To: design team
Subject: kick-off, microprocessor prosthetic knee joint

A group of rehabilitation clinics supplies legs to people amputated at or above the knee. It keeps the knees as its own property and services them in its own workshops. It wants a microprocessor knee joint that sets its own resistance from step to step, and will take 1,500 a year.

The wearer may weigh 150 kg. The knee must bend to 135° for kneeling. It must be able to resist bending with 150 N m from straight to 80°, and with at least 115 N m at 90°, where people sit down. Resistance to bending and to straightening is set separately, each across its whole range within 0.2 s. If supply or electronics fail, bending must stay damped and straightening free.

The top connector must take a proof load of 4,130 N downward, and the structure 3 million load cycles to ISO 10328. Wear at the pivots must not cost us the main structure.

Standing straight, it must stay within 320 mm high, 120 deep and 80 wide, to fit under trousers. The mass target is 1.4 kg without the shin tube.

It is used outdoors and wet, IP67, from -10 to 60 °C. It runs 120 hours on a charge, and the wearer charges it by feel, without opening anything. No wire may show.

Interfaces are fixed. The top is the standard four-sided prosthetic pyramid, with 15° flanks on a dome of radius 25 mm. The bottom takes a 34 mm shin tube, at least 40 mm deep. The tube's ankle sensor takes a 4-pole M8 plug.

Factory cost should stay under €3,000. If cost and mass cannot both be met, hold the cost and tell me the excess mass. Processes and suppliers are open.

## Design

**What 150 N m rules out**

A motor that resisted 150 N m at 60°/s would handle 150 × 1.05 = 157 W. A cell that fits the shin holds 2.5 Ah × 3.7 V = 9 Wh, and 120 hours are asked. So the wearer moves the knee, and the electronics only set how hard it resists.

Air is too soft. On a 17.5 mm crank arm, 150 N m is 8.6 kN, which at 10 bar needs a bore of 104 mm in a leg 80 wide. Oil at 21 MPa does it with 23 mm. An oil vane on the knee axle would be compact, but its corners are hard to seal, and stance depends on low leakage. I take a straight cylinder with round seals, from a crank on the knee head to a pivot low in the shin.

**Where the crank points**

The crank is 22 mm long and stands 30° above level when the knee is straight. A relief valve opens at 250 bar, so the piston pushes with at most 415 mm² × 25 MPa = 10.4 kN. The arm is 17.5 mm straight, 16.0 at 80° and 12.7 at 90°. That gives 182, 166 and 132 N m.

A level crank would reach dead centre at about 91°, just where the wearer sits down. One at 60° would have an arm of only 9.6 mm when straight, or 100 N m. At 30° dead centre falls at 121°. The stroke is 34.3 mm.

Beyond 121° bending squeezes the upper chamber instead. That oil leaves through the straightening valve, and above 250 bar through a relief insert.

**Two valves at the damper's rear**

Each direction has its own rotary spool, 6 mm across, in a bronze sleeve. Opposed windows balance the pressure, so the motor turns only against seal and oil drag. Its 0.03 N m at a radius of 3 mm overcomes 10 N. At 700°/s the 110° of travel takes 0.16 s. The motors are bought 10 mm gearmotors with encoders, and a pin in each sleeve stops the spool at both ends, where the encoder is zeroed.

The damper is 48.5 mm wide over its fins and side housing. Valves beside the cylinder would take the room of those fins and that housing. So both stand at the damper's rear.

The entering rod displaces 2.2 cm³. A sprung piston under the cylinder takes that up and keeps the oil under pressure.

The damper body is milled from 7075, as its bores and drillings meet from several sides. It holds a ground steel liner. The rod is hardened 420 steel, chromed. The foot at the lower pivot carries strain gauges: rod force times crank arm is the knee moment.

**A hollow frame at a clinic's price**

The frame carries both axles, grips the tube and wraps the mechanism. A carbon composite frame would weigh about 450 g by my estimate, and the knee would come close to 1.4 kg. But it means laying up a deep hollow by hand and bonding in metal seats, 1,500 times a year. Milling from solid cannot reach round the hollow economically. The cost limit decides for A356 aluminium, gravity die cast on one sand core and heat treated. It weighs about 640 g. The process asks for one hollow that a core can fill, and for machining only at clamp, bores, threads and cheek faces.

The tube clamp's slit runs on into the opening behind the charging panel, so no metal bridges it and the clamp can close. The edge of that opening then becomes the clamp's hinge, and its floor is thickened toward the slit.

**Pivots that can be renewed**

Pressing steel axles straight into cast aluminium would wear the frame. Each axle instead ends in a taper of 1 in 6. A screw draws a slit steel cup up it and spreads the cup in the frame's bore. Four identical cups serve both axles, and the cup is what gets replaced.

The head turns on two full-complement needle bearings. At the relief pressure the damper pushes the head up against them with 10.4 kN, and the wearer's weight takes some of that off. Their static rating is 2 × 13 kN, of which the 55 HRC axle leaves about 0.9, or 23 kN.

The head is 7075, milled, with the stainless pyramid screwed in on a shim and dowelled. An elastomer buffer under the crank's lugs lands on an 8 mm ledge of the frame at full bend. Thicker buffers fit the same two screws and take off 7.5, 15 or 22.5°.

**Dry electronics in an open shin**

The shin is open at the rear for the damper, so sealing the whole frame is out. Each electrical unit is sealed by itself. Cell, main board and inertial board lie in a moulded housing at the front of the shin, and the servo board in one on the damper's left side. The plastic parts are injection moulded, and one axis cap fits both sides.

Charging is through a coil behind a round calf panel. A magnet in its middle pulls the charger into place, so there is no socket to find or to keep dry.

One harness passes the lower pivot, where movement is least, to the servo board. If it breaks, a 220 mF capacitor under that board sets both valves to damped bending and free straightening. The move takes 65 mC, which lowers the capacitor by 0.3 V. The ankle sensor's lead has two turns of slack at the tube's upper end, so its plug can be drawn out through the clamp.

**Building and opening it**

Rod, piston, liner, guide cap and eye are tightened on the bench and enter the damper as one cartridge. The damper is filled under vacuum. The electronics housing goes into the frame first, then a moulded guard that hides the angle sensor's lead, then the damper, leaning 8.5° so that its fins pass behind the cheeks. The lower axle and its cups follow. The plugs are coupled and clipped behind the charging panel, which is then glued in with an elastic sealant that service can cut. Head, knee axle and rod pin come next, then cover, caps and clamp screws.

**Check against the brief**

- Resistance: the damper gives 166 N m at 80°, its least between straight and there, and 132 at 90°. The frame's bores under that load are to be tested.
- Bend of 135°: met with the thinnest buffer. At 121° the damper gives no resistance, and in kneeling the buffer must carry the load. The 22.5° buffer stops 8° short of that point. The 15° one stops less than a degree short, and may reach it when it gives under load. How far each buffer gives, and whether it and the ledge bear the kneeling load, is to be worked out.
- Valve change in 0.2 s: 0.16 s at full speed, without return springs. Run-up is to be tested.
- Failure setting: provided for up to 121° if supply, harness or main board fails, to be tested with cold oil. Missed beyond 121°, where the valves swap roles, which leaves bending free and straightening damped: dead centre must move past 135°, and crank and bore be worked out anew for it. Missed at any bend if the servo board or a valve motor fails, as nothing else turns the valves. Each spool needs a return spring to this setting, strong enough to turn the motor's gears back, and the servo board a watchdog, separate from its processor, that cuts the motors off from cell and capacitor. The springs' room, the motors' torque, valve time, the capacitor's charge and the 120 hours must then be worked out anew.
- Wearer of 150 kg and proof load: the proof load puts about 5.5 kN on the knee axle, as the pyramid stands ahead of it. That is 5,500 / 2 / (9.4 × 6.1) = 48 MPa on each cup's taper, on top of its grip. To be tested.
- 3 million cycles: missed as drawn, for want of margin at the weakest point of the design, and to be tested once that is mended. At the charging opening I estimate a reversed stress of about 60 MPa with the loosest tube, and the casting endures 60 to 90. The opening's edge must be thickened until the stress lies clearly below 60, which adds mass; whether the clamp still closes is to be worked out. The inner edge of the knee bore swings by about 50 MPa in a step, and may bed in slightly at the first overload.
- Renewable pivots: provided for in the frame, as the cups are what is replaced; whether its bores stay free of fretting is to be tested. The rod pin has 0.03 mm of play in the head's aluminium lugs, and their wear is to be tested. It would cost the head, so there the need is missed: the lugs need renewable steel bushes. A 10 mm bush leaves 1.5 mm of lug above it, against 2.5 above the pin, so their wall is to be worked out.
- Size: met, at 286 high, 107 deep and 72 wide.
- Mass: missed. The parts add up to about 1.59 kg and the 26 cm³ of oil to 0.02, which is 0.21 over the target before the charging opening's edge is thickened and the return springs and lug bushes are added, mostly because of the cast frame. Whether a lighter frame would break the cost limit stays open until both are costed.
- 120 hours: 2.5 Ah × 0.85 / 15.5 mA = 137 h without return springs, to be tested. Holding the valves against the springs may take no more than 2.5 Ah × 0.85 / 120 h − 15.5 mA = 2.2 mA on average.
- IP67 and -10 to 60 °C: to be tested.
- Charging by feel: provided for by the magnet and a 32 mm dish in the panel, to be tried with wearers. No wire showing: met when standing straight. The angle sensor's thin lead would be seen from behind, through the gap between damper and head, as it runs bare from 199 to 216 mm up and then in an open channel of the cheek. A guard covers it from 198 to 236 mm, and the head's side hides the rest. The guard stays 0.9 mm clear of the head and over 1 mm clear of the damper. Whether it hides the lead at every bend is to be looked at on the first knee.
- Tube: met, 34 mm and 49 deep, with a 4-pole M8 plug for the ankle sensor. Pyramid: met in shape, with a dome of radius 25 mm and flanks milled at the standard's 15°. At 14° the neck would be 12.1 mm wide instead of 11.7, but the receiver's screws would meet the flanks a degree off. Its fit in receivers is to be tested.
- €3,000: not costed. Parts, assembly and filling must be priced for 1,500 a year before release. The cast frame, the shared cup and the shared axis cap serve it.

The model that follows doesn't have the return springs and watchdog, the thicker edge of the charging opening, the lugs' bushes or a dead centre past full bend yet. Until these are drawn and proven, and the tests of moment, proof load, cycles, failure setting and the pyramid's fit are passed, no wearer may walk on this knee.

design.py (build123d, millimetres) builds the pieces and their assembly, and ends with product, the parts list, where each made piece names the folder of its shop programs. Its other words: bodies: what moves as one, the first standing still; joins: how the copies of a body hold; joints: a tree, each at 0 in the pose drawn; holds_by: the pair that keeps a setting, or hand, or load; stops: copies that meet at the end of a range; loops: pins that close a linkage; springs: their two ends; cables: drawn only; order: each copy with the way it comes from, and how far; show: about six seconds of the product at work; stands: false if it is held, hung or bolted down; mounted: what a wall, door or bench holds; part_of: the larger machine; carries: the load of its use; yearly: how many are made in a year; spec: the ratings, loads, sizes and flows of such a product; drives: what moves each axis. Part 1 of 3:

FILE: design.py
"""Microprocessor prosthetic knee: a shin frame, a knee head with a crank, and a hydraulic damper with two servo valves."""

import functools
import math

from build123d import *


def sin(degrees):
    return math.sin(math.radians(degrees))


def cos(degrees):
    return math.cos(math.radians(degrees))


def tan(degrees):
    return math.tan(math.radians(degrees))


def steps(z, *parts):
    """A turned outline (diameter, z), upward from z. A part is diameter, length, and its lower and upper chamfer (negative in a bore)."""
    points = []
    for d, length, low, high in ((*part, 0, 0)[:4] for part in parts):
        points += [(d - 2 * low, z), (d, z + abs(low)), (d, z + length - abs(high)), (d - 2 * high, z + length)]
        z += length
    return [p for p, q in zip(points, [(-1, 0), *points]) if math.dist(p, q) > 1e-6]


def led_in(bore, *seats):
    """The step into each of these diameters becomes a ramp of 30 degrees, which its O-ring slides up."""
    points = list(bore)
    for k, ((d0, z0), (d1, z1)) in enumerate(zip(bore, bore[1:])):
        if abs(z1 - z0) < 1e-6 and min(d0, d1) in seats:
            points[k + (d1 < d0)] = (min(d0, d1), z0 + (d0 - d1) / 2 / tan(30))
    return points


def point(d):
    """The height of a 140 degree drill's point."""
    return d / 2 * tan(20)


# ---- Axes. x points to the calf, and the shin tube stands on the origin
KNEE_X, KNEE_Z = 7, 249  # low and to the rear under its cap, so that the crank stands steep and keeps its arm through sitting down
PIVOT_X, PIVOT_Z = 5.5, 96
CRANK, CRANK_ANGLE = 22, 35  # from the knee axis to the rod pin, and from the head's deck
PREFLEX = 5  # the pyramid leans back
FLEXION = 135
PIN_U, PIN_W = CRANK * cos(CRANK_ANGLE), CRANK * sin(CRANK_ANGLE)
PIN_X, PIN_Z = KNEE_X + CRANK * cos(CRANK_ANGLE - PREFLEX), KNEE_Z + CRANK * sin(CRANK_ANGLE - PREFLEX)
DAMPER_LENGTH = math.hypot(PIN_X - PIVOT_X, PIN_Z - PIVOT_Z)
DAMPER_LEAN = math.degrees(math.atan2(PIN_X - PIVOT_X, PIN_Z - PIVOT_Z))
RUNNING = 0.03  # play of a journal or a slip fit
TAP_DRILL = {2.5: 2.05, 3: 2.5, 4: 3.3, 5: 4.2, 6: 5, 8: 6.8}

# ---- Skin. Rows: z, front x, rear x, half width, x of the widest line, fullness in front and behind (2 is an ellipse)
SKIN = [
    (0, -21.3, 25, 20.8, 0, 2, 2.1),
    (6, -22, 27.8, 21.3, 0, 2, 2.2),
    (20, -23.8, 29.3, 22.6, 0, 2, 2.2),
    (34, -25.3, 30.2, 24, 0.5, 2, 2.2),
    (41, -26.3, 29.4, 24.8, 1, 2, 2.2),
    (48, -27.2, 31.8, 25.7, 2, 2, 2.3),
    (62, -29.5, 37, 27.7, 4, 2, 2.5),
    (78, -32, 42.8, 30.2, 6, 2, 2.7),
    (94, -34.4, 47.8, 32.7, 8, 2, 2.8),
    (110, -37, 51.5, 34.8, 10, 2, 2.9),
    (130, -39.5, 54.2, 36.2, 12, 2.1, 2.9),
    (155, -41.9, 55, 36.2, 12, 2.1, 2.9),
    (180, -44.5, 55, 35.3, 10, 2.2, 3),
    (205, -46.8, 55, 34.1, 6, 2.2, 3),
    (222, -48.8, 55, 33.4, 3, 2.2, 3),
    (236, -51.7, 55, 33, 1, 2.2, 3),
    (246, -52.9, 55, 32.9, 0, 2.2, 3),
    (256, -51.4, 55, 32.7, 0, 2.2, 3),
    (263, -47.2, 55, 32.2, 0, 2.2, 3),
    (268, -39.5, 55, 31, 0, 2.2, 3),
    (272, -28, 55, 29, 0, 2.2, 3),
]
TOP = 268.8
# The side outline of the top and of the rear opening, from the kneecap to the calf.
RIM = [(-60, 265), (-40, 267.8), (-20, TOP), (0, TOP), (9, 267.8), (17, 263), (20.5, 254), (19, 246), (15, 238), (12.8, 226), (12.8, 213), (16, 198), (23, 185), (32.5, 170.3), (44, 153.2), (55, 136.7), (62, 126.2)]
RIM_R, SOLE_R = 3, 2

# ---- Knee cover
COVER_WALL, COVER_GLUE, SEAM_GAP = 2, 0.15, 0.3  # wall and glue line
COVER_DRAW = 8  # it lifts off upward and this far back
CHIN, CHIN_R, CHIN_ANGLE = (-45.4, 213), 12, 40  # where the kneecap rounds off
HORN_Z, HORN_R = 267, 5  # where the two seams would meet
CALF_SEAM = (52, 135.6)
OPENING_FRONT, OPENING_SHOULDER, OPENING_HALF = -21.5, -12.8, 22.3
OPENING = [(23, OPENING_HALF), (31, 23.6), (38.5, 25.4), (48, 26.5), (59, 25), (65.3, 20), (68.7, 11), (69.5, 0)]  # x and y in the top plane, seen along the draw

FRAME_WALL, CHEEK_WALL, CHEEK_FROM = 2.8, 5.2, 215
CHEEK_R, CHEEK_IN, CHEEK_OUT, CHEEK_SPOT, THRUST_R = 10.5, 22.6, 30, 16.5, 10
CHEEK_FLAT, CHEEK_RAMP = 23.2, (145, 205)  # the cheeks are solid out from this y, and grow to it between these heights
TONGUE = [(-36, 190), (-36, 250), (-32, 259.5)]  # the cheek's front edge under the cover
CHEEK_TOP, CHEEK_WAIST, CHEEK_HEEL = 266.4, 208, 14.5  # below its waist the rear edge flares out to this x
CHEEK_THROAT, CHEEK_SWELL, CHEEK_CORNER = (12.4, 236), 25, 12  # from its throat the rear edge swells round the axle at this angle, and rounds into the top
BRIDGE_X, BRIDGE_FROM, LEDGE_WALL, LEDGE_GAP = -39, 196, 8, 1  # the ledge follows the drum's crown at this gap
BRIDGE_GAP = [(8, 215), (19, 248), (19, TOP)]  # y and z: above the ledge the front wall is open, and ends blunt on each side
PIVOT_BOSS_IN, PIVOT_SEAT, PIVOT_BORE = 20.8, 27.4, 16  # the cups stand in past the bosses, and keep the damper's foot within 0.2
# Each boss runs out into the wall as a broad rib, up and down the shin. Rows: y, width, lower and upper end from the pivot
PIVOT_RIB, RIB_R = [(PIVOT_BOSS_IN, 20, -14, 13), (36, 44, -76, 58)], 4
PIVOT_GROOVE = (17, 0.1, 1.6)  # for the cap's bead: diameter, and from and to above the seat
PIVOT_MOUTH = (17, 3.8)  # diameter, and from above the seat: it leads the bead in, and a blade gets beside the cap
TUBE, TUBE_DEPTH, TUBE_STOP, FLOOR_Z = 34, 49, 29, 52  # the 34 mm prosthetic shin tube
SLIT, SLIT_SAW, SLIT_END = 2, 50, (38.5, 48)  # it runs through the tube's stop into the opening behind the charging panel, so that the clamp is free to close
CLAMP_X, CLAMP_Z, CLAMP_SEAT, CLAMP_BORE = 22.3, (11.5, 29.5), -8.5, 9.5
CLAMP_MOUTH = (6.5, 11)  # where the threads come out on the right: diameter, and y of its floor
SENSOR_SIZE, SENSOR_AHEAD, SENSOR_WAY = (9, 3, 12), 16, (3, 1.5)  # ahead of the axis, clear of the lug; its lead's channel is so wide and deep
# The guard over that lead: a plate on the cheek (x and z), which covers the channel, and a wing (x and y) between the lead and the damper
GUARD_T, GUARD_LOW, GUARD_WING_TOP, GUARD_TOP = 0.8, 198, 216, 236
GUARD_PLATE = [(1, GUARD_LOW), (-7.2, GUARD_LOW), (-7.2, GUARD_WING_TOP), (-12, GUARD_WING_TOP), (-12, GUARD_TOP), (1, GUARD_TOP)]
GUARD_WING = [(-7.2, CHEEK_FLAT), (-7.2, 20.6), (-21.5, 9), (-21.5, 3), (-20.7, 3), (-20.7, 8.6), (-6.4, 20.2), (-6.4, CHEEK_FLAT)]

# ---- Charging panel and caps
PANEL_X, PANEL_Z, PANEL_TILT = 41.4, 69, 19
PANEL_D, PANEL_DEPTH, PANEL_WALL, PANEL_R, PANEL_DISH = 41, 8.3, 2, 3.5, 32
PANEL_PLAY, PANEL_HOLE = 0.8, 33  # it is glued in with an elastic sealant, as the clamp's slit closes under it
BACKING_FROM, BACKING_SLOPE = 15, 9  # from this far above its middle, the seat's floor thickens at this angle toward the clamp's slit
COIL_D, COIL_H, KEEPER_D = 30, 4, 10  # the charger clings to a magnet in the coil's middle
CAP_X, CAP_Z = 5, 253.2  # the middle of its rings, so that the disc hides the axle's cup
CAP_Y, CAP_D, CAP_OFFSET, CAP_ANGLE = 30.9, 25, 3.6, 48  # the disc lies ahead of the rings and below them
CAP_STEPS = [(CAP_D, 3), (17.4, 3.7), (12, 4.4)]  # diameter, height
CAP_DIMPLES = [(8, 4), (3, 3.5)]
PLUG_CAP_D, PLUG_CAP_H, PLUG_CAP_LEAN = PIVOT_BORE - 0.05, 5.5, 7  # its face follows the skin
PLUG_CAP_WALL, PLUG_CAP_BEAD, PLUG_CAP_LEAD = 1, (16.6, 1.5), 0.7

# ---- Knee axle, its bearings and the pins at both ends of the damper
AXLE, JOURNAL = 12, 10
RACEWAY = AXLE - 0.01  # h6, as the needle bearings ask
# Both axles end in tapers of 1 in 6. A screw draws a slit cup up each taper and spreads it in the frame's bore: 3.5 N m and about 45 MPa at the pivot, 3 N m and 39 MPa at the knee.
# Nothing bottoms, so the grip is the same whatever the span, and what wears is the cup. A feeler keeps the head's end play while they are tightened
TAPER, TAPER_L, TAPER_ROOT, AXLE_TAP = 6, 6.5, JOURNAL - RUNNING, 11
TAPER_TIP = TAPER_ROOT - TAPER_L / TAPER
CUP_DEPTH, CUP_L, CUP_PROUD, CUP_FLANGE, CUP_HEAD, CUP_SLIT, CUP_SINK = 7, 9.8, 0.4, 13.4, 2.5, 0.8, 11.3
CUP_BODY = steps(0, (AXLE, CUP_L - CUP_HEAD, 0.3), (CUP_FLANGE, CUP_HEAD, 0, 0.3))
CUP_TIGHT = 0.06  # the cup's taper is so much smaller than the axle's: it has taken up the play of the fits, and grips, when it reaches its place
CUP_ROOT = TAPER_ROOT - CUP_TIGHT
CUP_BORE = [(TAPER_ROOT + 0.7, 0), (CUP_ROOT - 0.4 / TAPER, 0.4), (CUP_ROOT - CUP_DEPTH / TAPER, CUP_DEPTH), (6, CUP_DEPTH), (6, CUP_L - (CUP_SINK - 6) / 2), (CUP_SINK, CUP_L)]
KNEE_CUP, PIVOT_CUP = (seat + CUP_PROUD + CUP_HEAD - CUP_L for seat in (CHEEK_OUT, PIVOT_SEAT))  # y at which the tapers begin
AXLE_END = [(RACEWAY, KNEE_CUP - 1.25), (RACEWAY - 0.6, KNEE_CUP - 0.72), (TAPER_ROOT, KNEE_CUP), (TAPER_TIP, KNEE_CUP + TAPER_L)]  # the first ramp leads the seal's lip on
PIVOT_END = [(TAPER_ROOT, PIVOT_CUP), (TAPER_TIP, PIVOT_CUP + TAPER_L)]
AXLE_BODY, PIVOT_AXLE = ([*((d, -z) for d, z in end[::-1]), *end] for end in (AXLE_END, PIVOT_END))
NEEDLE_D, NEEDLE_W, SEAL_W = 16, 10, 3  # HN1210, full of needles, and G12x16x3
NEEDLE_SEAT, OVERSIZE = NEEDLE_D - 0.03, 0.04  # the seat in light metal is R6; the interference of bushes, liner and spread plugs
SPACER_HALF = 8.1
SPACER_BODY, SPACER_BORE = steps(-SPACER_HALF, (NEEDLE_D - 0.15, 2 * SPACER_HALF, 0, 0.3)), steps(-SPACER_HALF, (13, 2 * SPACER_HALF))
WASHER_D, WASHER_T = 21, 1
ROD_PIN, ROD_PIN_HALF, ROD_PIN_TAP = 8, 18.2, 8
ROD_PIN_BODY = steps(-ROD_PIN_HALF, (ROD_PIN - RUNNING, 2 * ROD_PIN_HALF, 0.4, 0.4))

# ---- Knee head, about the knee axis: u runs back along its deck, w up the pyramid
HEAD_HALF, DECK = 21.5, 19.1
DRUM_R, DRUM_SIDE_R, DRUM_W = 30.6, 23.3, 4.6  # crowned like the cover's opening; its centre lies above the axis, so that it turns away from the frame's ledge
CROWN = (-60, -225)  # from and to, as angles about the drum's centre
DRUM_NOSE, DRUM_HEEL = (-math.sqrt(DRUM_R**2 - (DECK - DRUM_W) ** 2), DECK), (0, DRUM_W - DRUM_R)
LUG_TOP, LUG_BEND, LUG_TIP, LUG_CHAMFER = 20.6, (29.4, 14.8), (33.4, 5), 0.5
LIP_ROOT, LIP_TIP = 2.2, (32.9, 6.9)  # the stop's lip wraps the lug's tip: from this far back along the seat, to here
SEAT_HEEL, SEAT_R = (13.2, -2.8), 6.5  # the flexion stop's seat
SEAT_ANGLE = math.degrees(math.atan2(LUG_TIP[1] - SEAT_HEEL[1], LUG_TIP[0] - SEAT_HEEL[0]))
SLOT_HALF, SLOT_U = 8.3, 10.2
DOME_U, DOME_R, DOME_BASE, DOME_BLEND = -7.9, 25, 37, 3  # the dome of the standard prosthetic pyramid
PYRAMID_D, PYRAMID_THREAD = 19, 16  # M16 x 1
DOME_CENTRE = DECK - math.sqrt(DOME_R**2 - DOME_BASE**2 / 4)
DOME_TOP = DOME_CENTRE + math.sqrt(DOME_R**2 - PYRAMID_D**2 / 4)
DOME_FOOT = math.sqrt((DOME_R + DOME_BLEND) ** 2 - (DECK + DOME_BLEND - DOME_CENTRE) ** 2)  # where the blend meets the deck
PYRAMID_H, PYRAMID_FOOT, PYRAMID_BLEND = 10.6, 0.7, 1.5
PYRAMID_FLATS, PYRAMID_FLANK = 17, 15  # the standard's flanks have 15 degrees
# The pyramid's collar sits in a register on a shim, which is chosen so that the flanks come square at 55 N m.
# A dowel through the head and the slot in the stud's tip then takes the leg's twist
PYRAMID_SUNK, PYRAMID_SHIM, PYRAMID_ROOT, PYRAMID_STUD, PYRAMID_TIP = 1.8, 0.4, 14.4, 7.7, 2
PYRAMID_END = -PYRAMID_SUNK - PYRAMID_STUD - PYRAMID_TIP
PYRAMID_BODY = steps(PYRAMID_END, (PYRAMID_ROOT, PYRAMID_TIP, 0.3), (PYRAMID_THREAD, PYRAMID_STUD, 0.8), (PYRAMID_D - RUNNING, PYRAMID_SUNK + PYRAMID_H, 0, 0.8))
PYRAMID_SEAT, PYRAMID_TAP, PYRAMID_FLOOR = PYRAMID_SUNK + PYRAMID_SHIM, 10.5, 12  # depths in the head
DOWEL_D, DOWEL_L, DOWEL_W, DOWEL_SLOT = 4, 30, 15.6, 4  # the slot's depth
PYRAMID_RELIEF, PYRAMID_HOLE = (PYRAMID_ROOT, -PYRAMID_SUNK - 2, -PYRAMID_SUNK), (5, 7)  # the hole's depth
MAGNET_D, MAGNET_BORE, MAGNET_T = 24, 20, 2
STOP_BEND, STOP_FACE = (32.8, -0.4), [(31.4, -5.3), (17.4, -6.5)]  # its face meets the frame
STOP_TAIL, STOP_SUNK = [(15.5, -11), (8, -17.8), (7, -26)], 0.5  # the tail carries the drum's crown on, so far under it
STOP_SCREW, STOP_SCREW_Y, STOP_GRIP = 2.5, 16.6, 2.5  # along the seat from its heel
STOP_NOTCH, STOP_NOTCH_R = 6.5, 3  # the notch for the rod begins so far ahead of the seat's heel, to clear it when the extension bumper gives; its corners
STOP_DIMPLE, STOP_DIMPLE_AT, STOP_DIMPLE_ANGLE = (6, 3.4, 0.6), (12.6, -9.6), 60  # an oval in each side: length, width, depth

# ---- Damper, about the lower pivot: u runs back, w up the rod
BODY_HALF, BODY_FRONT, BODY_FLAT, BODY_REAR, BODY_R = 16.5, -15.8, 18, 33.5, 8
BODY_TOP, BODY_BOTTOM, BLOCK_BOTTOM, BARREL = 112, 12.5, 24, 29
SLOPE = [(BODY_REAR, 66), (19.2, 95.3)]
BLOCK_REAR, BLOCK_STEP = 31.5, (46.5, 50)
CONE_TOP, CONE_ANGLE, CONE_H = 31, 30, 17
CUTTER_R = 6.5  # inside corners
FIN_FIRST, FIN_PITCH, FIN_T, FIN_Y, FIN_BOTTOM = -7.6, 6, 3, 24, 50
FIN_TOPS = [(105, 98, 85), (105, 98, 85), (102, 96, 85), (94, 89.5, 83), (85, 80.5, 77), (75, 70.5, 67)]  # w at the root, at FIN_BEND and at the tip
FIN_BEND = 21
GROOVE_PITCH, GROOVE_D, GROOVE_DEPTH, GROOVE_TOP, GROOVE_ENDS = 3.2, 2, 0.65, 90.5, [73.5] * 3 + [79] * 3 + [73.5] * 3
PLUG_W, PLUG_SEAT, PLUG_BORE, PLUG_THREAD = (73, 54), (26.3, 31.3), 9, 5  # the drillings to the upper and to the lower chamber

# ---- Inside the damper. Flexion drives oil from under the piston through the left valve into the reservoir, and on through
# the right valve's ball to the upper chamber
BORE, ROD, PASSAGE = 23, 9, 4
CAP_THREAD, CAP_TAP, CAP_CORE = 28, 6.4, 104  # M28 x 1; the seal passes inside its crests
JACKET, LINER_SEAT, LINER_LAND, LINER_FOOT, SUMP, FLOOR = 26, 25.6, 66, 54, 23.5, 48
GALLERY = (25, 5, 7.8)  # a crescent that joins the jacket to both risers: diameter, height, depth
RELIEF_THREAD, RELIEF_PITCH, RELIEF_DRILL, RELIEF_HEAD = 8, 0.75, 7.3, (10, 4.5)  # a valve in the floor lets oil into the reservoir above 250 bar
# Past dead centre, when kneeling, bending squeezes the upper chamber. An insert in the left riser lets it into the lower one above 250 bar, and is shut the other way
INSERT_D, INSERT_L, INSERT_TOP, INSERT_BITE = 5.5, 7.3, 68, 0.04  # its pin spreads it, and its lands bite so far into the reamed seat
PROBE_AT, PROBE_D, PROBE_L = (14, 65), 3, 8  # the thermistor in the left side, beside the cylinder
FOOT_THREAD, FOOT_TAP, FOOT_CORE, FOOT_MOUTH, FOOT_LEAD = 26, 6.6, 20.7, (26.4, 1.7), 0.25  # M26 x 1; the O-ring seals in its mouth
RESERVOIR, RESERVOIR_STOP, OIL_ROOM, RESERVOIR_TOP = 24, 36.8, 22, 43
CYLINDER = led_in(steps(FLOOR, (SUMP, LINER_FOOT - FLOOR), (LINER_SEAT, LINER_LAND - LINER_FOOT), (JACKET, CAP_CORE - LINER_LAND), (CAP_THREAD - 1, BODY_TOP - CAP_TAP - CAP_CORE), (CAP_THREAD, CAP_TAP)), JACKET)
RESERVOIR_BORE = led_in(steps(BODY_BOTTOM, (*FOOT_MOUTH, -FOOT_LEAD), (FOOT_THREAD, FOOT_TAP - FOOT_MOUTH[1]), (FOOT_THREAD - 1, FOOT_CORE - BODY_BOTTOM - FOOT_TAP), (RESERVOIR, RESERVOIR_STOP - FOOT_CORE), (OIL_ROOM, RESERVOIR_TOP - RESERVOIR_STOP)), RESERVOIR)
VALVE_U, VALVE_Y, VALVE_THREAD, VALVE_BORE, SPOOL, RETURN_W = 20.5, 7, 12, 10, 6, 36.2  # M12 x 1
VALVE_MOUTH = VALVE_BORE + 0.5  # stepped, so that the inner seal passes the return drilling untouched
VALVE_TAP, VALVE_DRILL, VALVE_STEP, VALVE_REAM, VALVE_NOSE, VALVE_SPRING = 6, 7.7, 14.3, 19, 26.5, 34.5  # depths in the block
VALVE_CAVITY = led_in(steps(BLOCK_BOTTOM, (VALVE_THREAD, VALVE_TAP), (VALVE_THREAD - 1, VALVE_DRILL - VALVE_TAP), (VALVE_MOUTH, VALVE_STEP - VALVE_DRILL), (VALVE_BORE, VALVE_REAM - VALVE_STEP),
                            (9.7, VALVE_NOSE - VALVE_REAM), (7.5, VALVE_SPRING - VALVE_NOSE)), VALVE_MOUTH, VALVE_BORE)
RISER, RISER_TOP = 5, PLUG_W[0] + 2  # from each valve up to the gallery
CROSS_AT = (VALVE_U, PLUG_W[1])  # from the left side, inside the housing's rim, through the flexion valve to the lower drilling
RETURN_END = 3.5  # from behind, through each valve into the reservoir
EXPANDER_D, EXPANDER_L = 5, 5
CASE_SCREWS = [(28, 0), (13, -13.2), (13, 13.2)]
GUIDE_TOP, GUIDE_FACE, GUIDE_D, GUIDE_FLATS, GUIDE_TURN = 117.5, 98.3, 30, 27, 55
GUIDE_THREAD, GUIDE_FLANGE = 106.4, BODY_TOP + 0.2  # the flange stays clear, so that the cap clamps the liner
GUIDE_BODY = steps(GUIDE_FACE, (JACKET - 0.04, GUIDE_THREAD - GUIDE_FACE, 0.3), (CAP_THREAD, GUIDE_FLANGE - GUIDE_THREAD, 0.5), (GUIDE_D, GUIDE_TOP - GUIDE_FLANGE, 0, 1.2))
# The O-rings that hold the chambers are hard (90 Shore A), and each has a back-up ring on its low side, over a land of 0.8 or more
BACK_UP = 0.7
GUIDE_GROOVES = [(23.6, 99.4, 102.05), (26.6, GUIDE_FLANGE - 1.5, GUIDE_FLANGE)]
BUMPER_D, BUMPER_BORE, BUMPER_T, BUMPER_POCKET, BUMPER_SUNK = 15, 10, 3, 16.5, 2.4  # it gives a fifth; then the piston meets the cap
BUSH_D, BUSH_L, WIPER_D, WIPER_T, ROD_HOLE = 14, 7.5, 13, 2.5, ROD + 0.1
ROD_SEAL_D, ROD_SEAL_T, ROD_SEAL_W = 13, 3, GUIDE_FACE + BUMPER_SUNK + BUSH_L  # a U-cup, which the bush keeps in its seat
GUIDE_BORE = steps(GUIDE_FACE, (BUMPER_POCKET, BUMPER_SUNK), (BUSH_D, BUSH_L, -0.3), (ROD_SEAL_D, ROD_SEAL_T + 0.4, -0.2),
                   (ROD_HOLE, GUIDE_TOP - WIPER_T - ROD_SEAL_W - ROD_SEAL_T - 0.4), (WIPER_D, WIPER_T, 0, -0.3))
BUSH_BODY, BUSH_BORE = steps(0, (BUSH_D + OVERSIZE, BUSH_L, 0, 0.3)), steps(0, (ROD + 0.03, BUSH_L))  # pressing closes it by 0.016, which leaves 0.04 on the chromed rod
LINER_TOP, LINER_GRIP, LINER_PORT, LINER_PORTS, LINER_PORT_W = GUIDE_FACE, 10.5, 2, 6, GUIDE_FACE - 2
LINER_BODY = steps(LINER_FOOT, (LINER_SEAT + OVERSIZE, LINER_GRIP, 0.3), (JACKET - 1, LINER_TOP - LINER_FOOT - LINER_GRIP))
LINER_BORE = [(BORE + 0.8, LINER_FOOT), (BORE, LINER_FOOT + 1), (BORE, LINER_TOP - 0.3), (BORE + 0.6, LINER_TOP)]
PISTON_TOP, PISTON_H, PISTON_THREAD, COLLAR_D, COLLAR_T = GUIDE_FACE + BUMPER_SUNK - BUMPER_T, 10, 10, 13, 2  # M10 x 1
PISTON_BODY = steps(-PISTON_H, (BORE - 0.2, PISTON_H - 2, 0.2, 0.2), (20, 2, 0, 0.3))
PISTON_BORE = steps(-PISTON_H, (PISTON_THREAD, PISTON_H - COLLAR_T), (COLLAR_D + 0.2, COLLAR_T))
PISTON_GROOVE, BAND_GROOVE, SLIPPER_T = (BORE - 4.9, -5.4, -3.2), (BORE - 3.1, -9.2, -6.7), 1  # a PTFE slipper on an O-ring and a guide band, in ISO 7425 grooves
PISTON_KEY = (2.5, 14, 3)  # two holes for a pin spanner: diameter, spacing, depth
EYE_R, EYE_HALF, EYE_LENGTH, EYE_NECK, EYE_BORE, EYE_CHAMFER = 7.5, 8, 12.8, 5.5, 10, 3.2
ROD_LENGTH = DAMPER_LENGTH - EYE_LENGTH - PISTON_TOP
# The rod carries the extension stop's pull at every step. Its reliefs are full rounds, and a key in its socket holds it
# while the piston is tightened to 20 N m and the eye to 14 N m (12 kN), so that the threads see little of that pull
EYE_THREAD, EYE_PITCH, EYE_DRILL, CHROME, ROD_SOCKET = 7, 0.75, 6.3, 0.015, (5, 4)
ROD_GROUND = ROD - RUNNING - 2 * CHROME
ROD_BODY = steps(-9.5, (PISTON_THREAD, 9.5 - COLLAR_T, 0.7), (COLLAR_D, COLLAR_T), (ROD_GROUND, ROD_LENGTH, 0, 0.1), (EYE_THREAD, 7.6, 0, 0.5))
ROD_RELIEFS = [(8.4, -COLLAR_T - 2, -COLLAR_T), (8.4, 0, 2), (5.9, ROD_LENGTH, ROD_LENGTH + 2)]
FOOT_HALF, FOOT_R, FOOT_SHOULDER, FOOT_TOP, FOOT_BORE, FOOT_CHAMFER = 19.3, 9, 10, 19.3, 12, 2.5
FOOT_SHIM, FOOT_STUD = 0.5, 6.3  # the shim is chosen so that the foot comes tight with its bore square to the damper
FOOT_SEAT = BODY_BOTTOM - FOOT_SHIM
FOOT_SPIGOT = steps(FOOT_SHOULDER, (BARREL, FOOT_SEAT - FOOT_SHOULDER), (FOOT_THREAD, FOOT_STUD, 0, 0.7), (FOOT_THREAD - 1.4, FOOT_TOP - FOOT_SEAT - FOOT_STUD))
# The spring's chamber has no vent: an O-ring in the thread's relief shuts in 6.4 cm3 of dry air, which the rod's stroke raises by 0.5 to 0.8 bar
FOOT_RELIEF, SPRING_SEAT, SPRING_POCKET = (FOOT_THREAD - 1.4, FOOT_SEAT, FOOT_SEAT + 2.15), 7.8, 15.5
FLOAT_TOP, FLOAT_H = 34, 7  # as filled at 20 C, with 1.3 cm3 of oil in reserve; the travel lasts to 90 C
HAT_D, HAT_H, HAT_CROWN = 18.5, 5.5, 1.5  # it makes room for a long spring
FLOAT_BODY, FLOAT_GROOVE = steps(-FLOAT_H, (RESERVOIR - 0.08, FLOAT_H, 0.3, 0.3), (HAT_D, HAT_H, 0, 0.5)), (RESERVOIR - 3.4, -5.4, -2.75)
FLANGE_D, FLANGE_T, SLEEVE_TOP, SEAT_D, WINDOW, WINDOW_Z, RETURN_HOLE = 13.4, 2, 24, 4, 2.2, 20, 3
FACE_SEAL, KEY_NOTCH = (9.2, 0.8), (2.5, 6.6, 1.5)  # a recess: diameter, depth. Two notches for a pronged key: width, radius, depth
SLEEVE_BODY = steps(-FLANGE_T, (FLANGE_D, FLANGE_T), (VALVE_THREAD, 5, 0, 0.5), (VALVE_MOUTH - RUNNING, 7, 0, 0.25), (VALVE_BORE - RUNNING, 6.6, 0, 0.3), (8.4, SLEEVE_TOP - 18.6, 0, 0.3))
SLEEVE_MOUTH = SPOOL + 0.5  # so that the spool's seal passes the stop pin's hole untouched
SLEEVE_BORE = led_in(steps(-FLANGE_T, FACE_SEAL, (SLEEVE_MOUTH, 8.4, -0.2), (SPOOL, 15.1), (SPOOL - 0.2, 0.5), (SEAT_D, 1.2)), SPOOL)
RETURN_Z = RETURN_W - BLOCK_BOTTOM
SLEEVE_SEALS = [(8.9, 8.5, 9.8), (8.4, 15.6, 17.6)]
SLEEVE_GROOVES = [(10.6, 0, 1.5), (8, RETURN_Z - 1.6, RETURN_Z + 1.6), *SLEEVE_SEALS]
SPOOL_WASHER = (6, 2.7, 0.5)  # the reservoir's pressure keeps the spool on it
SPOOL_END, SPOOL_TOP, SPOOL_SLOT = SPOOL_WASHER[2] - FLANGE_T, 22.1, (1.5, 3)  # the motor's blade is bonded in the slot, so that it has no play
SPOOL_PLAY = 0.012  # ground to match its sleeve: shut, the knee sinks less than a degree a second under 40 N m
SPOOL_BODY = steps(SPOOL_END, (SPOOL - SPOOL_PLAY, SPOOL_TOP - SPOOL_END, 0, 0.2))
SPOOL_SEAL, SPOOL_WAIST = (4.4, 8.2, 9.5), (3.6, RETURN_Z - 1.5, RETURN_Z + 1.5)
# Each window meets first a narrow metering slit, whose floor is an arc that sinks from nothing, and then a flute down to the waist.
# At 60 degrees a second the knee resists with 150 N m at 29 degrees of the spool, 60 at 35, 30 at 41 and 12 at 50; swing is set from 70 to 110
VALVE_TRAVEL, OVERLAP, METER_SWEEP, METER_W, METER_DEPTH = 110, 5, 62, 0.4, 0.6
FLUTE_D, FLUTE_R = 3, 2.5  # its width, and the radius at which its round is centred
METER_FROM = math.degrees(math.asin(WINDOW / SPOOL)) + OVERLAP  # from the window's middle, with the valve shut
FLUTE_AT = METER_FROM + METER_SWEEP + math.degrees(math.asin(FLUTE_D / SPOOL))
METER_OFFSET = METER_DEPTH * (SPOOL - METER_DEPTH) / (SPOOL - 2 * (SPOOL / 2 - METER_DEPTH) * cos(METER_SWEEP))  # of the arc's centre, toward the slit's tip
METER_R, METER_END = SPOOL / 2 - METER_OFFSET, 85  # the arc runs out in the flute
# A pin across the sleeve lies in a notch of the spool: it keeps the spool in, and stops it when shut and when open
STOP_PIN_D, STOP_PIN_L, STOP_PIN_Y, STOP_PIN_Z, SPOOL_NOTCH = 1.5, 8, 2.6, 6.3, 2
STOP_PIN_SPOT, STOP_PIN_FLAT = 2.2, 3.8  # the pin's hole starts on a spot face: diameter, and its floor from the sleeve's axis
SPOOL_CORE = STOP_PIN_Y - STOP_PIN_D / 2 - RUNNING
BALL = 6
BALL_W = BLOCK_BOTTOM + SLEEVE_TOP + math.sqrt(BALL**2 - SEAT_D**2) / 2
# A T of sheet stops each ball long before its spring closes, and its bar holds the spring off the riser's mouth
BALL_LIFT, LIFT_T, LIFT_BAR, LIFT_STEM = 1.6, 1.2, (7.2, 1.5), 4.8
ROOM_TOP = BLOCK_BOTTOM + VALVE_SPRING
LIFT_H = ROOM_TOP - BALL_W - BALL / 2 - BALL_LIFT
# Springs: wire, outer diameter, active coils, free length, fitted length.
CHECK_WIRE, CHECK_OUTER = 0.3, 5.8
CHECK_SPRING_W = BALL_W + math.sqrt(BALL**2 - (CHECK_OUTER - 2 * CHECK_WIRE) ** 2) / 2
CHECK_SPRING = (CHECK_WIRE, CHECK_OUTER, 5, 7.5, ROOM_TOP - LIFT_BAR[1] - CHECK_SPRING_W)
RESERVOIR_SPRING = (2.2, 15, 6.5, 39.5, FLOAT_TOP + HAT_H - HAT_CROWN - SPRING_SEAT)  # with the air, 3.8 to 6.3 bar: on the rod, it helps the knee straighten with 0.4 to 0.7 N m

MOTOR_D, MOTOR_L, POTTING = 10, 37, 2
CASE_CUP, CASE_WEB, CASE_HALF, CASE_FRONT, CASE_DRAFT = 13.8, 6, 16.2, 10, 0.7
CASE_TOP = BLOCK_BOTTOM - FLANGE_T
MOTOR_FACE = CASE_TOP - 1.5
SIDE_OUTLINE, SIDE_R, SIDE_H, SIDE_WALL = [(-7.5, 34), (25.3, 34), (25.3, 63), (17, 78), (17, 83), (-7.5, 83)], 3.5, 7.35, 1.4
GASKET_T, SIDE_FOOT = 1, 0.65  # the housing's feet stop on the damper when the foam is squeezed by a third
SIDE_SCREWS, SIDE_LUG, SIDE_LUG_T = [(11.6, 88), (9.5, 29)], 7.5, 2.5
THICK_LEAD, THIN_LEAD, GROMMET_WALL, GROMMET_NOSE = 2.5, 1.6, 0.55, 2.5
SIDE_NOTCHES = [(15.3, THICK_LEAD), (19.9, THICK_LEAD), (0, THIN_LEAD)]  # u and lead: harness, both motors, gauges
SERVO_BOARD = [(-5.2, 41), (23, 41), (23, 62), (14.7, 77), (14.7, 80.6), (-5.2, 80.6)]
SERVO_PINS, BOARD_T, BOARD_LIFT = [(20.3, 60), (-2.5, 78)], 1, 0.6
RESERVE_SIZE, RESERVE_AT = (14, 21, 2.2), (2.5, 58.2)  # a flat capacitor on the gasket, under the low parts of the servo board
RESERVE_PADS = [(5.5, 77.8), (1.9, 77.8)]  # where its leads are soldered in
TRAY_X, TRAY_Z, TRAY_LEAN = -16.5, 60.8, 8
TRAY_L, TRAY_HALF, TRAY_H, TRAY_WALL, TRAY_R, LID_T = 138, 18, 8.6, 1.2, 4, 1
TRAY_EDGE_R, TRAY_CORNER_R, TRAY_ROOT_R = 2.2, TRAY_WALL / 2, TRAY_WALL / 4  # outer edges, hollow corners, roots of bosses; the wall keeps its thickness round each
TRAY_SCREWS, EAR_D, EAR_T, EAR_BOSS = (-4, 142.5), 8.6, 2, 7  # the frame's bosses stand clear of the trough's end
TRAY_TAP, TRAY_RUN_OUT = 6.8, 0.9  # the upper hole ends 2 under the skin
CELL_D, CELL_L, CELL_FROM, CELL_Z, PAD_D, PAD_T, PAD_GAP = 16.5, 67, 2.8, 0.2, 13.5, 2.4, 1.5
BOARD_Z, BOARD_HALF, POD_H = 3.4, 16, 3.4  # pods under the floor shut the board screws' holes
MAIN_BOARD, INERTIAL_BOARD = (74, 122), (123, 135.6)  # from and to, along the housing
MAIN_HOLES, INERTIAL_HOLES = [(84.5, 0), (118.5, 13), (118.5, -13)], [(129.3, 12), (129.3, -12)]
VENT_AT, VENT_HOLE, VENT_D, VENT_T = (109.4, -10.2), 3, 8, 0.3  # over the beeper
TRAY_NOTCHES = [(0, 11.3, THICK_LEAD), (0, -11.3, THICK_LEAD), (0, -6.8, THIN_LEAD), (TRAY_L, -8, THIN_LEAD)]  # x, y and lead: harness, tube lead, coil, angle sensor
LEAD_PLUG_D, LEAD_PLUG_L = 5, 18
CLIP_X, CLIP_W, CLIP_WALL, CLIP_GAP = (5.5, 13), 8, 0.8, 4.3  # on the lid, behind the charging panel: it holds the plugs of harness and coil
SLACK_R, SLACK_PITCH = 8.5, 6  # two turns of the tube lead, which let its plug be drawn out of the clamp
DRAFT = 1
# Each lead fits only its own socket, by series and number of poles; the two motors share a plug and its pin-out.
# Cell, coil, harness, motors and probe take JST SH (1.0 pitch, 1 A); these leads, which carry under 0.1 A, take JST SUR (0.8 pitch, 0.5 A)
FINE_SOCKETS, FINE_PITCH = ("tube", "vibrator", "angle", "inertial", "gauge"), 0.8
WIRE_LEVEL, FINE_LEVEL = 1.6, 0.9  # of the wires over the board
# The mouths of the boards' sockets, on the main board (x, y) and on the servo board (u, w)
SOCKETS = {"harness": (74.7, 10.6), "cell": (74.7, 3.2), "coil": (74.7, -3.4), "tube": (75, -10.6), "vibrator": (98.4, 11.8), "angle": (121, -7), "inertial": (121, 6.2)}
INERTIAL_SOCKET = (131.4, -1.2)
# Each of these has 7 or more of free room before it, for a plug that is 5 long
SERVO_SOCKETS = {"flexion": (17.7, 42.6), "extension": (7.85, 42.6), "gauge": (-1, 44.6), "harness": (13.9, 57.5), "probe": (11, 74.5)}


# ---- Sketches and bodies that several pieces use
UP = (Align.CENTER, Align.CENTER, Align.MIN)
DOWN = (Align.CENTER, Align.CENTER, Align.MAX)


def side(y=0):
    """The plane of side outlines (x, z), at y; its normal is -y."""
    return Plane.XZ.offset(-y)


def shape(points, rounds=None):
    """A sketch through the corners; rounds gives the radius at some of them."""
    with BuildSketch() as sketch:
        with BuildLine():
            Polyline(*points, close=True)
        make_face()
        for corner, radius in (rounds or {}).items():
            fillet(sketch.vertices().sort_by_distance((*corner, 0))[0], radius)
    return sketch.sketch


def oval(width, height):
    with BuildSketch() as sketch:
        Ellipse(width / 2, height / 2)
    return sketch.sketch


def half_section(outer, bore=None):
    """The sketch that a turned outline is revolved from."""
    inner = bore or [(0, z) for d, z in (outer[0], outer[-1]) if d]
    return side() * shape([(d / 2, z) for d, z in outer + inner[::-1]])


def groove(root, low, high, rim=40):
    """The sketch of a groove from its root out to rim."""
    return side() * shape([(root / 2, low), (rim / 2, low), (rim / 2, high), (root / 2, high)])

def relief(root, low, high):
    """The sketch of a groove whose floor is a full round."""
    with BuildSketch() as outline:
        with Locations((root / 2, (low + high) / 2)):
            SlotOverall(20, high - low, align=(Align.MIN, Align.CENTER))
    return side() * outline.sketch


def drilled(d, depth, thread=0, tapped=0):
    """A hole from z = 0 downward, with the drill's point; its thread is plain at the major diameter."""
    parts = [(d, depth - tapped), (thread, tapped)] if thread else [(d, depth)]
    with BuildPart() as hole:
        revolve(half_section([(0, -depth - point(d)), *steps(-depth, *parts)]), Axis.Z)
    return hole.part


def tapped(thread, depth, run_out=1.5):
    return drilled(TAP_DRILL[thread], depth + run_out, thread, depth)


def socket(flats, depth):
    """A hexagon socket from z = 0 downward, over its pilot hole."""
    with BuildPart() as hole:
        with BuildSketch():
            RegularPolygon(flats / 2, 6, major_radius=False)
        extrude(amount=-depth)
        add(drilled(flats + 0.1, depth + 0.8))
    return hole.part


def across(outline, half=50):
    """A side outline, drawn through the width."""
    with BuildPart() as prism:
        extrude(side(half) * outline, 2 * half, dir=(0, -1, 0))
    return prism.part


def facing(x, y, z):
    """A place on the left or right side, with its z pointing outward."""
    return Location((x, y, z), (-90 if y > 0 else 90, 0, 0))


def from_behind(u, w, y=0):
    return Location((u, y, w), (0, 90, 0))


def polar(r, angle):
    return (r * cos(angle), r * sin(angle))


def section(z, front, rear, half, mid, full_front, full_rear):
    """A closed outline across the shin at height z."""
    points = []
    for k in range(28):
        c, s = polar(1, 360 * k / 28)
        depth, full = (rear - mid, full_rear) if c > 0 else (mid - front, full_front)
        r = (abs(c) ** full + abs(s) ** full) ** (-1 / full)
        points.append((mid + depth * r * c, half * r * s, z))
    return Wire([Edge.make_spline(points, periodic=True, parameters=list(range(29)))])


def even(rows, step):
    """Rows at even steps, on curves that pass through the given ones and never overshoot them."""
    gaps = [math.hypot(b[0] - a[0], b[1] - a[1]) for a, b in zip(rows, rows[1:])]
    rates = [[(v - u) / h for u, v in zip(a, b)] for a, b, h in zip(rows, rows[1:], gaps)]
    slopes = [rates[0], *([2 * p * q / (p + q) if p * q > 0 else 0 for p, q in zip(a, b)] for a, b in zip(rates, rates[1:])), rates[-1]]
    out, count = [], round(sum(gaps) / step)
    for i in range(count + 1):
        s, k = i * sum(gaps) / count, 0
        while k < len(gaps) - 1 and s > gaps[k]:
            s, k = s - gaps[k], k + 1
        t, h = s / gaps[k], gaps[k]
        out.append([(1 + 2 * t) * (1 - t) ** 2 * a + t * (1 - t) ** 2 * h * p + t * t * (3 - 2 * t) * b + t * t * (t - 1) * h * q for a, b, p, q in zip(rows[k], rows[k + 1], slopes[k], slopes[k + 1])])
    return out


def inset(wall, low, high):
    """The skin's rows from low to high, moved inward by a wall."""
    out = []
    for k, (z, front, rear, half, *rest) in enumerate(SKIN):
        a, b = SKIN[max(k - 1, 0)], SKIN[min(k + 1, len(SKIN) - 1)]
        lean = [math.hypot(1, (b[i] - a[i]) / (b[0] - a[0])) for i in (1, 2, 3)]
        out.append((z, front + wall * lean[0], rear - wall * lean[1], half - wall * lean[2], *rest))
    return [row for row in out if low <= row[0] <= high]


def shin(rows, step=6):
    """A smooth solid through the rows."""
    return Solid.make_loft([section(*row) for row in even(rows, step)])


@functools.cache
def skin():
    """Frame and cover together, as one solid."""
    with BuildSketch() as profile:
        with BuildLine():
            Spline(*RIM)
            Polyline(RIM[-1], (RIM[-1][0], -1), (RIM[0][0], -1), RIM[0])
        make_face()
    with BuildPart() as body:
        add(shin(SKIN))
        add(across(profile.sketch), mode=Mode.INTERSECT)
        fillet([e for e in body.edges() if e.bounding_box().min.Z > PIVOT_Z], RIM_R)
        fillet(body.faces().sort_by(Axis.Z)[0].edges(), SOLE_R)
    return body.part


def below_seam(gap=0):
    """The side outline of what the cover leaves bare."""
    horn = (CHIN[0] + (HORN_Z - CHIN[1]) * tan(COVER_DRAW + DRAFT), HORN_Z)
    throat = (CHIN[0] - 40 * tan(CHIN_ANGLE), CHIN[1] - 40)
    calf = tuple(a + 1.5 * (b - a) for a, b in zip(horn, CALF_SEAM))
    with BuildSketch() as outline:
        add(shape([(throat[0], -5), (calf[0], -5), calf, horn, CHIN, throat], {horn: HORN_R, CHIN: CHIN_R}))
        if gap:
            offset(amount=gap, kind=Kind.INTERSECTION)
    return outline.sketch


def cheek_rear(z, gap=0):
    """Below its throat, the cheek's rear edge runs along the way that the cover is drawn off."""
    return (CHEEK_THROAT[0] + gap + (z - CHEEK_THROAT[1]) * tan(COVER_DRAW - DRAFT), z)


def cheek_outline(front, top, gap=0):
    """A cheek from the side, given its front edge."""
    rear = KNEE_X + CHEEK_R + gap
    corner, throat, waist = (rear, top), cheek_rear(CHEEK_THROAT[1], gap), cheek_rear(CHEEK_WAIST, gap)
    swell = (rear, throat[1] + (rear - throat[0]) / tan(CHEEK_SWELL))
    return shape([*front, corner, swell, throat, waist, (CHEEK_HEEL + gap, front[0][1])], {corner: CHEEK_CORNER, swell: CHEEK_R + gap, throat: CHEEK_CORNER, waist: 30})


def beyond_crown(gap=0):
    """What lies outside the crown of the head's drum, round its front and underside."""
    edge, far, half = DRUM_SIDE_R + gap, 4 * DRUM_R, 3 * HEAD_HALF
    with BuildPart() as beyond:
        with BuildSketch(Plane.XY.rotated((0, -CROWN[0], 0))):
            with BuildLine():
                ThreePointArc((edge, -HEAD_HALF), (DRUM_R - 0.05 + gap, 0), (edge, HEAD_HALF))
                Polyline((edge, HEAD_HALF), (edge, half), (far, half), (far, -half), (edge, -half), (edge, -HEAD_HALF))
            make_face()
        revolve(axis=Axis.Y, revolution_arc=CROWN[0] - CROWN[1])
    return Pos(0, 0, DRUM_W) * beyond.part


def flexed(u, w):
    """Where a point of the head lies at full flexion."""
    turn = PREFLEX + FLEXION
    return (KNEE_X + u * cos(turn) + w * sin(turn), KNEE_Z - u * sin(turn) + w * cos(turn))


HEAD_AT = Location((KNEE_X, 0, KNEE_Z), (0, PREFLEX, 0))
DAMPER_AT = Location((PIVOT_X, 0, PIVOT_Z), (0, DAMPER_LEAN, 0))
PANEL_AT = Location((PANEL_X, 0, PANEL_Z), (0, 90 + PANEL_TILT, 0))
TRAY_AT = Location(Plane((TRAY_X, 0, TRAY_Z), x_dir=(-sin(TRAY_LEAN), 0, cos(TRAY_LEAN)), z_dir=(cos(TRAY_LEAN), 0, sin(TRAY_LEAN))))
SIDE_AT = DAMPER_AT * Location(side(-BODY_HALF))
SEAT_AT = Location((SEAT_HEEL[0], 0, SEAT_HEEL[1]), (0, -SEAT_ANGLE, 0))  # in the head
STOP_SCREWS = [SEAT_AT * Location((STOP_SCREW, y, 0), (180, 0, 0)) for y in (-STOP_SCREW_Y, STOP_SCREW_Y)]
SENSOR = (KNEE_X - SENSOR_AHEAD, CHEEK_IN + SENSOR_SIZE[1] / 2, KNEE_Z)
CAP_CENTRE = (CAP_X - CAP_OFFSET * cos(CAP_ANGLE), CAP_Z - CAP_OFFSET * sin(CAP_ANGLE))
CAPS_AT = [facing(CAP_X, way * CAP_Y, CAP_Z) * Rot(0, 0, 180 - way * CAP_ANGLE) for way in (-1, 1)]


# ---- Shin
@functools.cache
def frame_outside():
    """The frame as a solid: the bare skin, and the two cheeks that reach up under the cover."""
    tongue = cheek_outline([*TONGUE, (-8, CHEEK_TOP)], CHEEK_TOP)
    with BuildPart() as cheeks:
        add(shin(inset(COVER_WALL + COVER_GLUE, 180, TOP)))
        add(across(tongue), mode=Mode.INTERSECT)
    with BuildPart() as body:
        add(skin())
        add(across(below_seam()), mode=Mode.INTERSECT)
        add(cheeks.part)
    return body.part


def ledge():
    """The front wall, which bends in at the top to meet the flexion stop, and is hollowed for the drum"""
    a, tip = (Vector(*flexed(*p)) for p in STOP_FACE)
    way = (tip - a).normalized()
    root = a + way * ((BRIDGE_X - a.X) / way.X)
    back = tip + Vector(-way.Y, way.X) * LEDGE_WALL
    end = back + way * ((BRIDGE_X - 1 - back.X) / way.X)
    outline = shape([(-60, BRIDGE_FROM - 25), (BRIDGE_X, BRIDGE_FROM), *((p.X, p.Y) for p in (root, tip, back, end)), (-60, end.Y)], {(root.X, root.Y): 5})
    with BuildPart() as wall:
        add(across(outline))
        add(HEAD_AT * beyond_crown(LEDGE_GAP), mode=Mode.INTERSECT)
    return wall.part


@functools.cache
def frame_inside():
    """The skin, less the frame's wall."""
    rows = inset(FRAME_WALL, FLOOR_Z - 5, CHEEK_FROM) + inset(CHEEK_WALL, CHEEK_FROM, TOP - 5)
    return shin([*rows, (TOP + 6, *rows[-1][1:])], 10)


@functools.cache
def frame_room(stock=0):
    """The hollow of the frame, round its cheeks and bosses"""
    with BuildPart() as room:
        add(frame_inside())
        split(bisect_by=Plane.XY.offset(FLOOR_Z), keep=Keep.TOP)
        for way in (-1, 1):
            loft([side(way * y) * Pos(PIVOT_X, PIVOT_Z + (foot + head) / 2) * oval(width, head - foot) for y, width, foot, head in PIVOT_RIB], ruled=True, mode=Mode.SUBTRACT)
            fillet(room.edges(Select.LAST).sort_by(SortBy.LENGTH)[-1], RIB_R)
        extrude(Plane.YZ.offset(BRIDGE_X) * shape([*BRIDGE_GAP, *((-y, z) for y, z in BRIDGE_GAP[::-1])]), LEDGE_WALL, both=True)
        add(ledge(), mode=Mode.SUBTRACT)
        for way in (-1, 1):
            low, high = CHEEK_RAMP
            cheek = [(way * 34, low), (way * CHEEK_FLAT, high), (way * CHEEK_FLAT, TOP + 10), (way * 40, TOP + 10), (way * 40, low)]
            extrude(Plane.YZ * shape(cheek, {cheek[1]: 60}), 70, both=True, mode=Mode.SUBTRACT)
            with Locations(facing(KNEE_X, way * (CHEEK_IN - stock), KNEE_Z)):
                Cylinder(THRUST_R, 10, align=UP, mode=Mode.SUBTRACT)
        # The angle sensor's pocket, and the channel for its lead
        with Locations(SENSOR):
            Box(SENSOR_SIZE[0] + 1, SENSOR_SIZE[1], SENSOR_SIZE[2] + 1)
        with Locations((SENSOR[0], CHEEK_FLAT, KNEE_Z)):
            Box(SENSOR_WAY[0], 2 * SENSOR_WAY[1], KNEE_Z - CHEEK_RAMP[1] + 12, align=DOWN)
        with Locations(*(TRAY_AT * Pos(x, 0, 0) for x in TRAY_SCREWS)):
            Cylinder(EAR_BOSS / 2, 16, align=DOWN, mode=Mode.SUBTRACT)
        # The panel's seat, and the flat that backs it and runs out into the calf's wall
        floor = PANEL_AT * Pos(0, 0, -PANEL_DEPTH - FRAME_WALL)
        with Locations(floor):
            Cylinder((PANEL_D + PANEL_PLAY) / 2 + FRAME_WALL, 20, align=UP, mode=Mode.SUBTRACT)
        split(bisect_by=Plane(floor * Pos(-BACKING_FROM, 0, 0) * Rot(0, BACKING_SLOPE, 0)), keep=Keep.BOTTOM)
    return room.part


def panel_seat(out=5):
    with BuildPart() as seat:
        with Locations(PANEL_AT * Pos(0, 0, -PANEL_DEPTH)):
            Cylinder((PANEL_D + PANEL_PLAY) / 2, PANEL_DEPTH + out, align=UP)
            Cylinder(PANEL_HOLE / 2, FRAME_WALL + PANEL_HOLE * tan(BACKING_SLOPE) + 1, align=DOWN)
    return seat.part


def make_shin_frame():
    with BuildPart() as frame:
        add(frame_outside())
        add(frame_room(), mode=Mode.SUBTRACT)
        add(panel_seat(), mode=Mode.SUBTRACT)
        # Tube clamp
        revolve(half_section(steps(0, (TUBE, TUBE_DEPTH, -0.6), (TUBE_STOP, 5))), Axis.Z, mode=Mode.SUBTRACT)
        with BuildSketch(side()):
            SlotCenterPoint((SLIT_END[0], 0), SLIT_END, SLIT_SAW)
        extrude(amount=SLIT / 2, both=True, mode=Mode.SUBTRACT)
        with Locations(*(facing(CLAMP_X, CLAMP_SEAT, z) for z in CLAMP_Z)):
            Cylinder(CLAMP_BORE / 2, 20, align=UP, mode=Mode.SUBTRACT)
            Cylinder(5.5 / 2, -CLAMP_SEAT, align=DOWN, mode=Mode.SUBTRACT)
            Cylinder(5 / 2, 30, align=DOWN, mode=Mode.SUBTRACT)
        with Locations(*(facing(CLAMP_X, CLAMP_MOUTH[1], z) for z in CLAMP_Z)):
            Cylinder(CLAMP_MOUTH[0] / 2, 12, align=UP, mode=Mode.SUBTRACT)
        # Knee axle and lower pivot
        for way in (-1, 1):
            with Locations(facing(KNEE_X, way * CHEEK_OUT, KNEE_Z)):
                Cylinder(CHEEK_SPOT / 2, 5, align=UP, mode=Mode.SUBTRACT)
                Cylinder(AXLE / 2, 10, align=DOWN, mode=Mode.SUBTRACT)
            seat = led_in(steps(-10, (AXLE, 10), (PIVOT_BORE, PIVOT_MOUTH[1]), (PIVOT_MOUTH[0], 6)), PIVOT_BORE)
            for outline in (half_section(seat), groove(*PIVOT_GROOVE, rim=AXLE)):
                revolve(facing(PIVOT_X, way * PIVOT_SEAT, PIVOT_Z) * outline, Axis((PIVOT_X, 0, PIVOT_Z), (0, 1, 0)), mode=Mode.SUBTRACT)
        with Locations(*(TRAY_AT * Pos(x, 0, 0) for x in TRAY_SCREWS)):
            add(tapped(3, TRAY_TAP, TRAY_RUN_OUT), mode=Mode.SUBTRACT)
    return frame.part


@functools.cache
def cover_room():
    """What the cover is hollow for: the cheeks inside it, and the opening for head and damper."""
    low, high = TONGUE[0][1], TOP - COVER_WALL - 0.1
    with BuildPart() as room:
        add(shin(inset(COVER_WALL, 180, TOP)))
        add(across(cheek_outline([(-70, low), (-70, high - 3), (-20, high)], high, COVER_GLUE)), mode=Mode.INTERSECT)
    with BuildPart() as opening:
        with BuildSketch(Plane.XY.offset(TOP)):
            with BuildLine():
                Spline(*OPENING, *((x, -y) for x, y in OPENING[-2::-1]), tangents=[(1, 0), (-1, 0)])
                for way in (-1, 1):
                    Line((OPENING[0][0], way * OPENING_HALF), (OPENING_SHOULDER, way * OPENING_HALF))
                ThreePointArc((OPENING_SHOULDER, -OPENING_HALF), (OPENING_FRONT, 0), (OPENING_SHOULDER, OPENING_HALF))
            make_face()
        extrude(amount=TOP - PIVOT_Z, dir=(sin(COVER_DRAW), 0, cos(COVER_DRAW)), both=True)
    return room.part, opening.part


def cap_holes(reach=10):
    with BuildPart() as holes:
        with Locations(*(facing(CAP_CENTRE[0], way * (CHEEK_OUT - 2), CAP_CENTRE[1]) for way in (-1, 1))):
            Cylinder(CAP_D / 2 + 0.4, reach, align=UP)
    return holes.part


def make_knee_cover():
    """Kneecap, cheek covers and the trim round the rear opening, in one elastic moulding; the trim springs over the cheeks' swell."""
    with BuildPart() as cover:
        add(skin())
        add(across(below_seam(SEAM_GAP)), mode=Mode.SUBTRACT)
        for room in cover_room():
            add(room, mode=Mode.SUBTRACT)
        add(cap_holes(), mode=Mode.SUBTRACT)
    return cover.part


def make_lead_guard():
    """It hides the angle sensor's lead, clear of damper and head."""
    with BuildPart() as guard:
        extrude(side(CHEEK_FLAT) * shape(GUARD_PLATE), GUARD_T, dir=(0, -1, 0))
        extrude(Pos(0, 0, GUARD_LOW) * shape(GUARD_WING), GUARD_WING_TOP - GUARD_LOW, dir=(0, 0, 1))
    return guard.part


def make_charging_panel():
    with BuildPart() as panel:
        with BuildSketch(Plane.XY.offset(-PANEL_DEPTH)):
            Circle(PANEL_D / 2)
        extrude(amount=PANEL_DEPTH, taper=2 * DRAFT)
        fillet(panel.edges().sort_by(Axis.Z)[-1], PANEL_R)
        with BuildSketch(Plane.XY.offset(-PANEL_DEPTH)):
            Circle(PANEL_D / 2 - PANEL_WALL)
        extrude(amount=PANEL_DEPTH - PANEL_WALL, taper=2 * DRAFT, mode=Mode.SUBTRACT)
        fillet(panel.faces().filter_by(Plane.XY).sort_by(Axis.Z)[1].edges(), PANEL_R - PANEL_WALL)
        # The dish in which the charger centres, and the ring that centres the coil
        Cone(PANEL_DISH / 2 - 1, PANEL_DISH / 2, 0.4, align=DOWN, mode=Mode.SUBTRACT)
        with BuildSketch(Plane.XY.offset(-PANEL_WALL)):
            Circle(COIL_D / 2 + 1.2)
            Circle(COIL_D / 2 + 0.15, mode=Mode.SUBTRACT)
        extrude(amount=-2)
    return panel.part


def make_axis_cap():
    head = KNEE_CUP + CUP_L - CAP_Y
    axles = [tuple((at.inverse() * Pos(KNEE_X, 0, KNEE_Z)).position)[:2] for at in CAPS_AT]
    with BuildPart() as cap:
        for k, (d, height) in enumerate(CAP_STEPS):
            with Locations((0 if k else CAP_OFFSET, 0, 0)):
                Cone(d / 2, d / 2 - height * tan(2 * DRAFT), height, align=UP)
            fillet(cap.faces().sort_by(Axis.Z)[-1].edges(), 0.7)
        for d, floor in CAP_DIMPLES:
            with Locations((0, 0, floor)):
                Cone(d / 2 - 0.5, d / 2 + 0.5, 1, align=UP, mode=Mode.SUBTRACT)
        # Room for the cup's flange, and a peg that centres in the screw's socket: one of each for the left side and for the right
        with Locations(*axles):
            Cylinder(CUP_FLANGE / 2 + 0.1, head, align=UP, mode=Mode.SUBTRACT)
        for x, y in axles:
            revolve(Pos(x, y) * half_section(steps(head - 1.8, (2.9, 1.8, 0.4))), Axis((x, y, 0), (0, 0, 1)))
    return cap.part


def make_pivot_cap():
    face = Plane(Location((0, 0, PLUG_CAP_H), (PLUG_CAP_LEAN, 0, 0)))
    with BuildPart() as room:
        Cylinder(PLUG_CAP_D / 2 - PLUG_CAP_WALL, PLUG_CAP_H, align=UP)
        split(bisect_by=face.offset(-PLUG_CAP_WALL), keep=Keep.BOTTOM)
    with BuildPart() as cap:
        revolve(half_section(steps(0, (*PLUG_CAP_BEAD, PLUG_CAP_LEAD, (PLUG_CAP_BEAD[0] - PLUG_CAP_D) / 2), (PLUG_CAP_D, PLUG_CAP_H))), Axis.Z)
        split(bisect_by=face, keep=Keep.BOTTOM)
        fillet(cap.faces().filter_by(face)[0].edges(), 0.6)
        add(room.part, mode=Mode.SUBTRACT)
    return cap.part


def threaded_both_ends(body, thread, depth, run_out=1.5):
    with BuildPart() as pin:
        revolve(half_section(body), Axis.Z)
        with Locations(Pos(0, 0, body[-1][1]), Location((0, 0, body[0][1]), (180, 0, 0))):
            add(tapped(thread, depth, run_out), mode=Mode.SUBTRACT)
    return pin.part


def make_knee_axle():
    return threaded_both_ends(AXLE_BODY, 5, AXLE_TAP)


def make_rod_pin():
    return threaded_both_ends(ROD_PIN_BODY, 5, ROD_PIN_TAP)


def make_pivot_axle():
    return threaded_both_ends(PIVOT_AXLE, 5, AXLE_TAP)


def make_pivot_cup():
    """A slit taper cup; one wedges each end of the knee axle and of the pivot axle in the frame"""
    with BuildPart() as cup:
        revolve(half_section(CUP_BODY, CUP_BORE), Axis.Z)
        Box(CUP_FLANGE, CUP_SLIT, CUP_L, align=(Align.MIN, Align.CENTER, Align.MIN), mode=Mode.SUBTRACT)
    return cup.part


def make_bearing_spacer():
    with BuildPart() as spacer:
        revolve(half_section(SPACER_BODY, SPACER_BORE), Axis.Z)
    return spacer.part
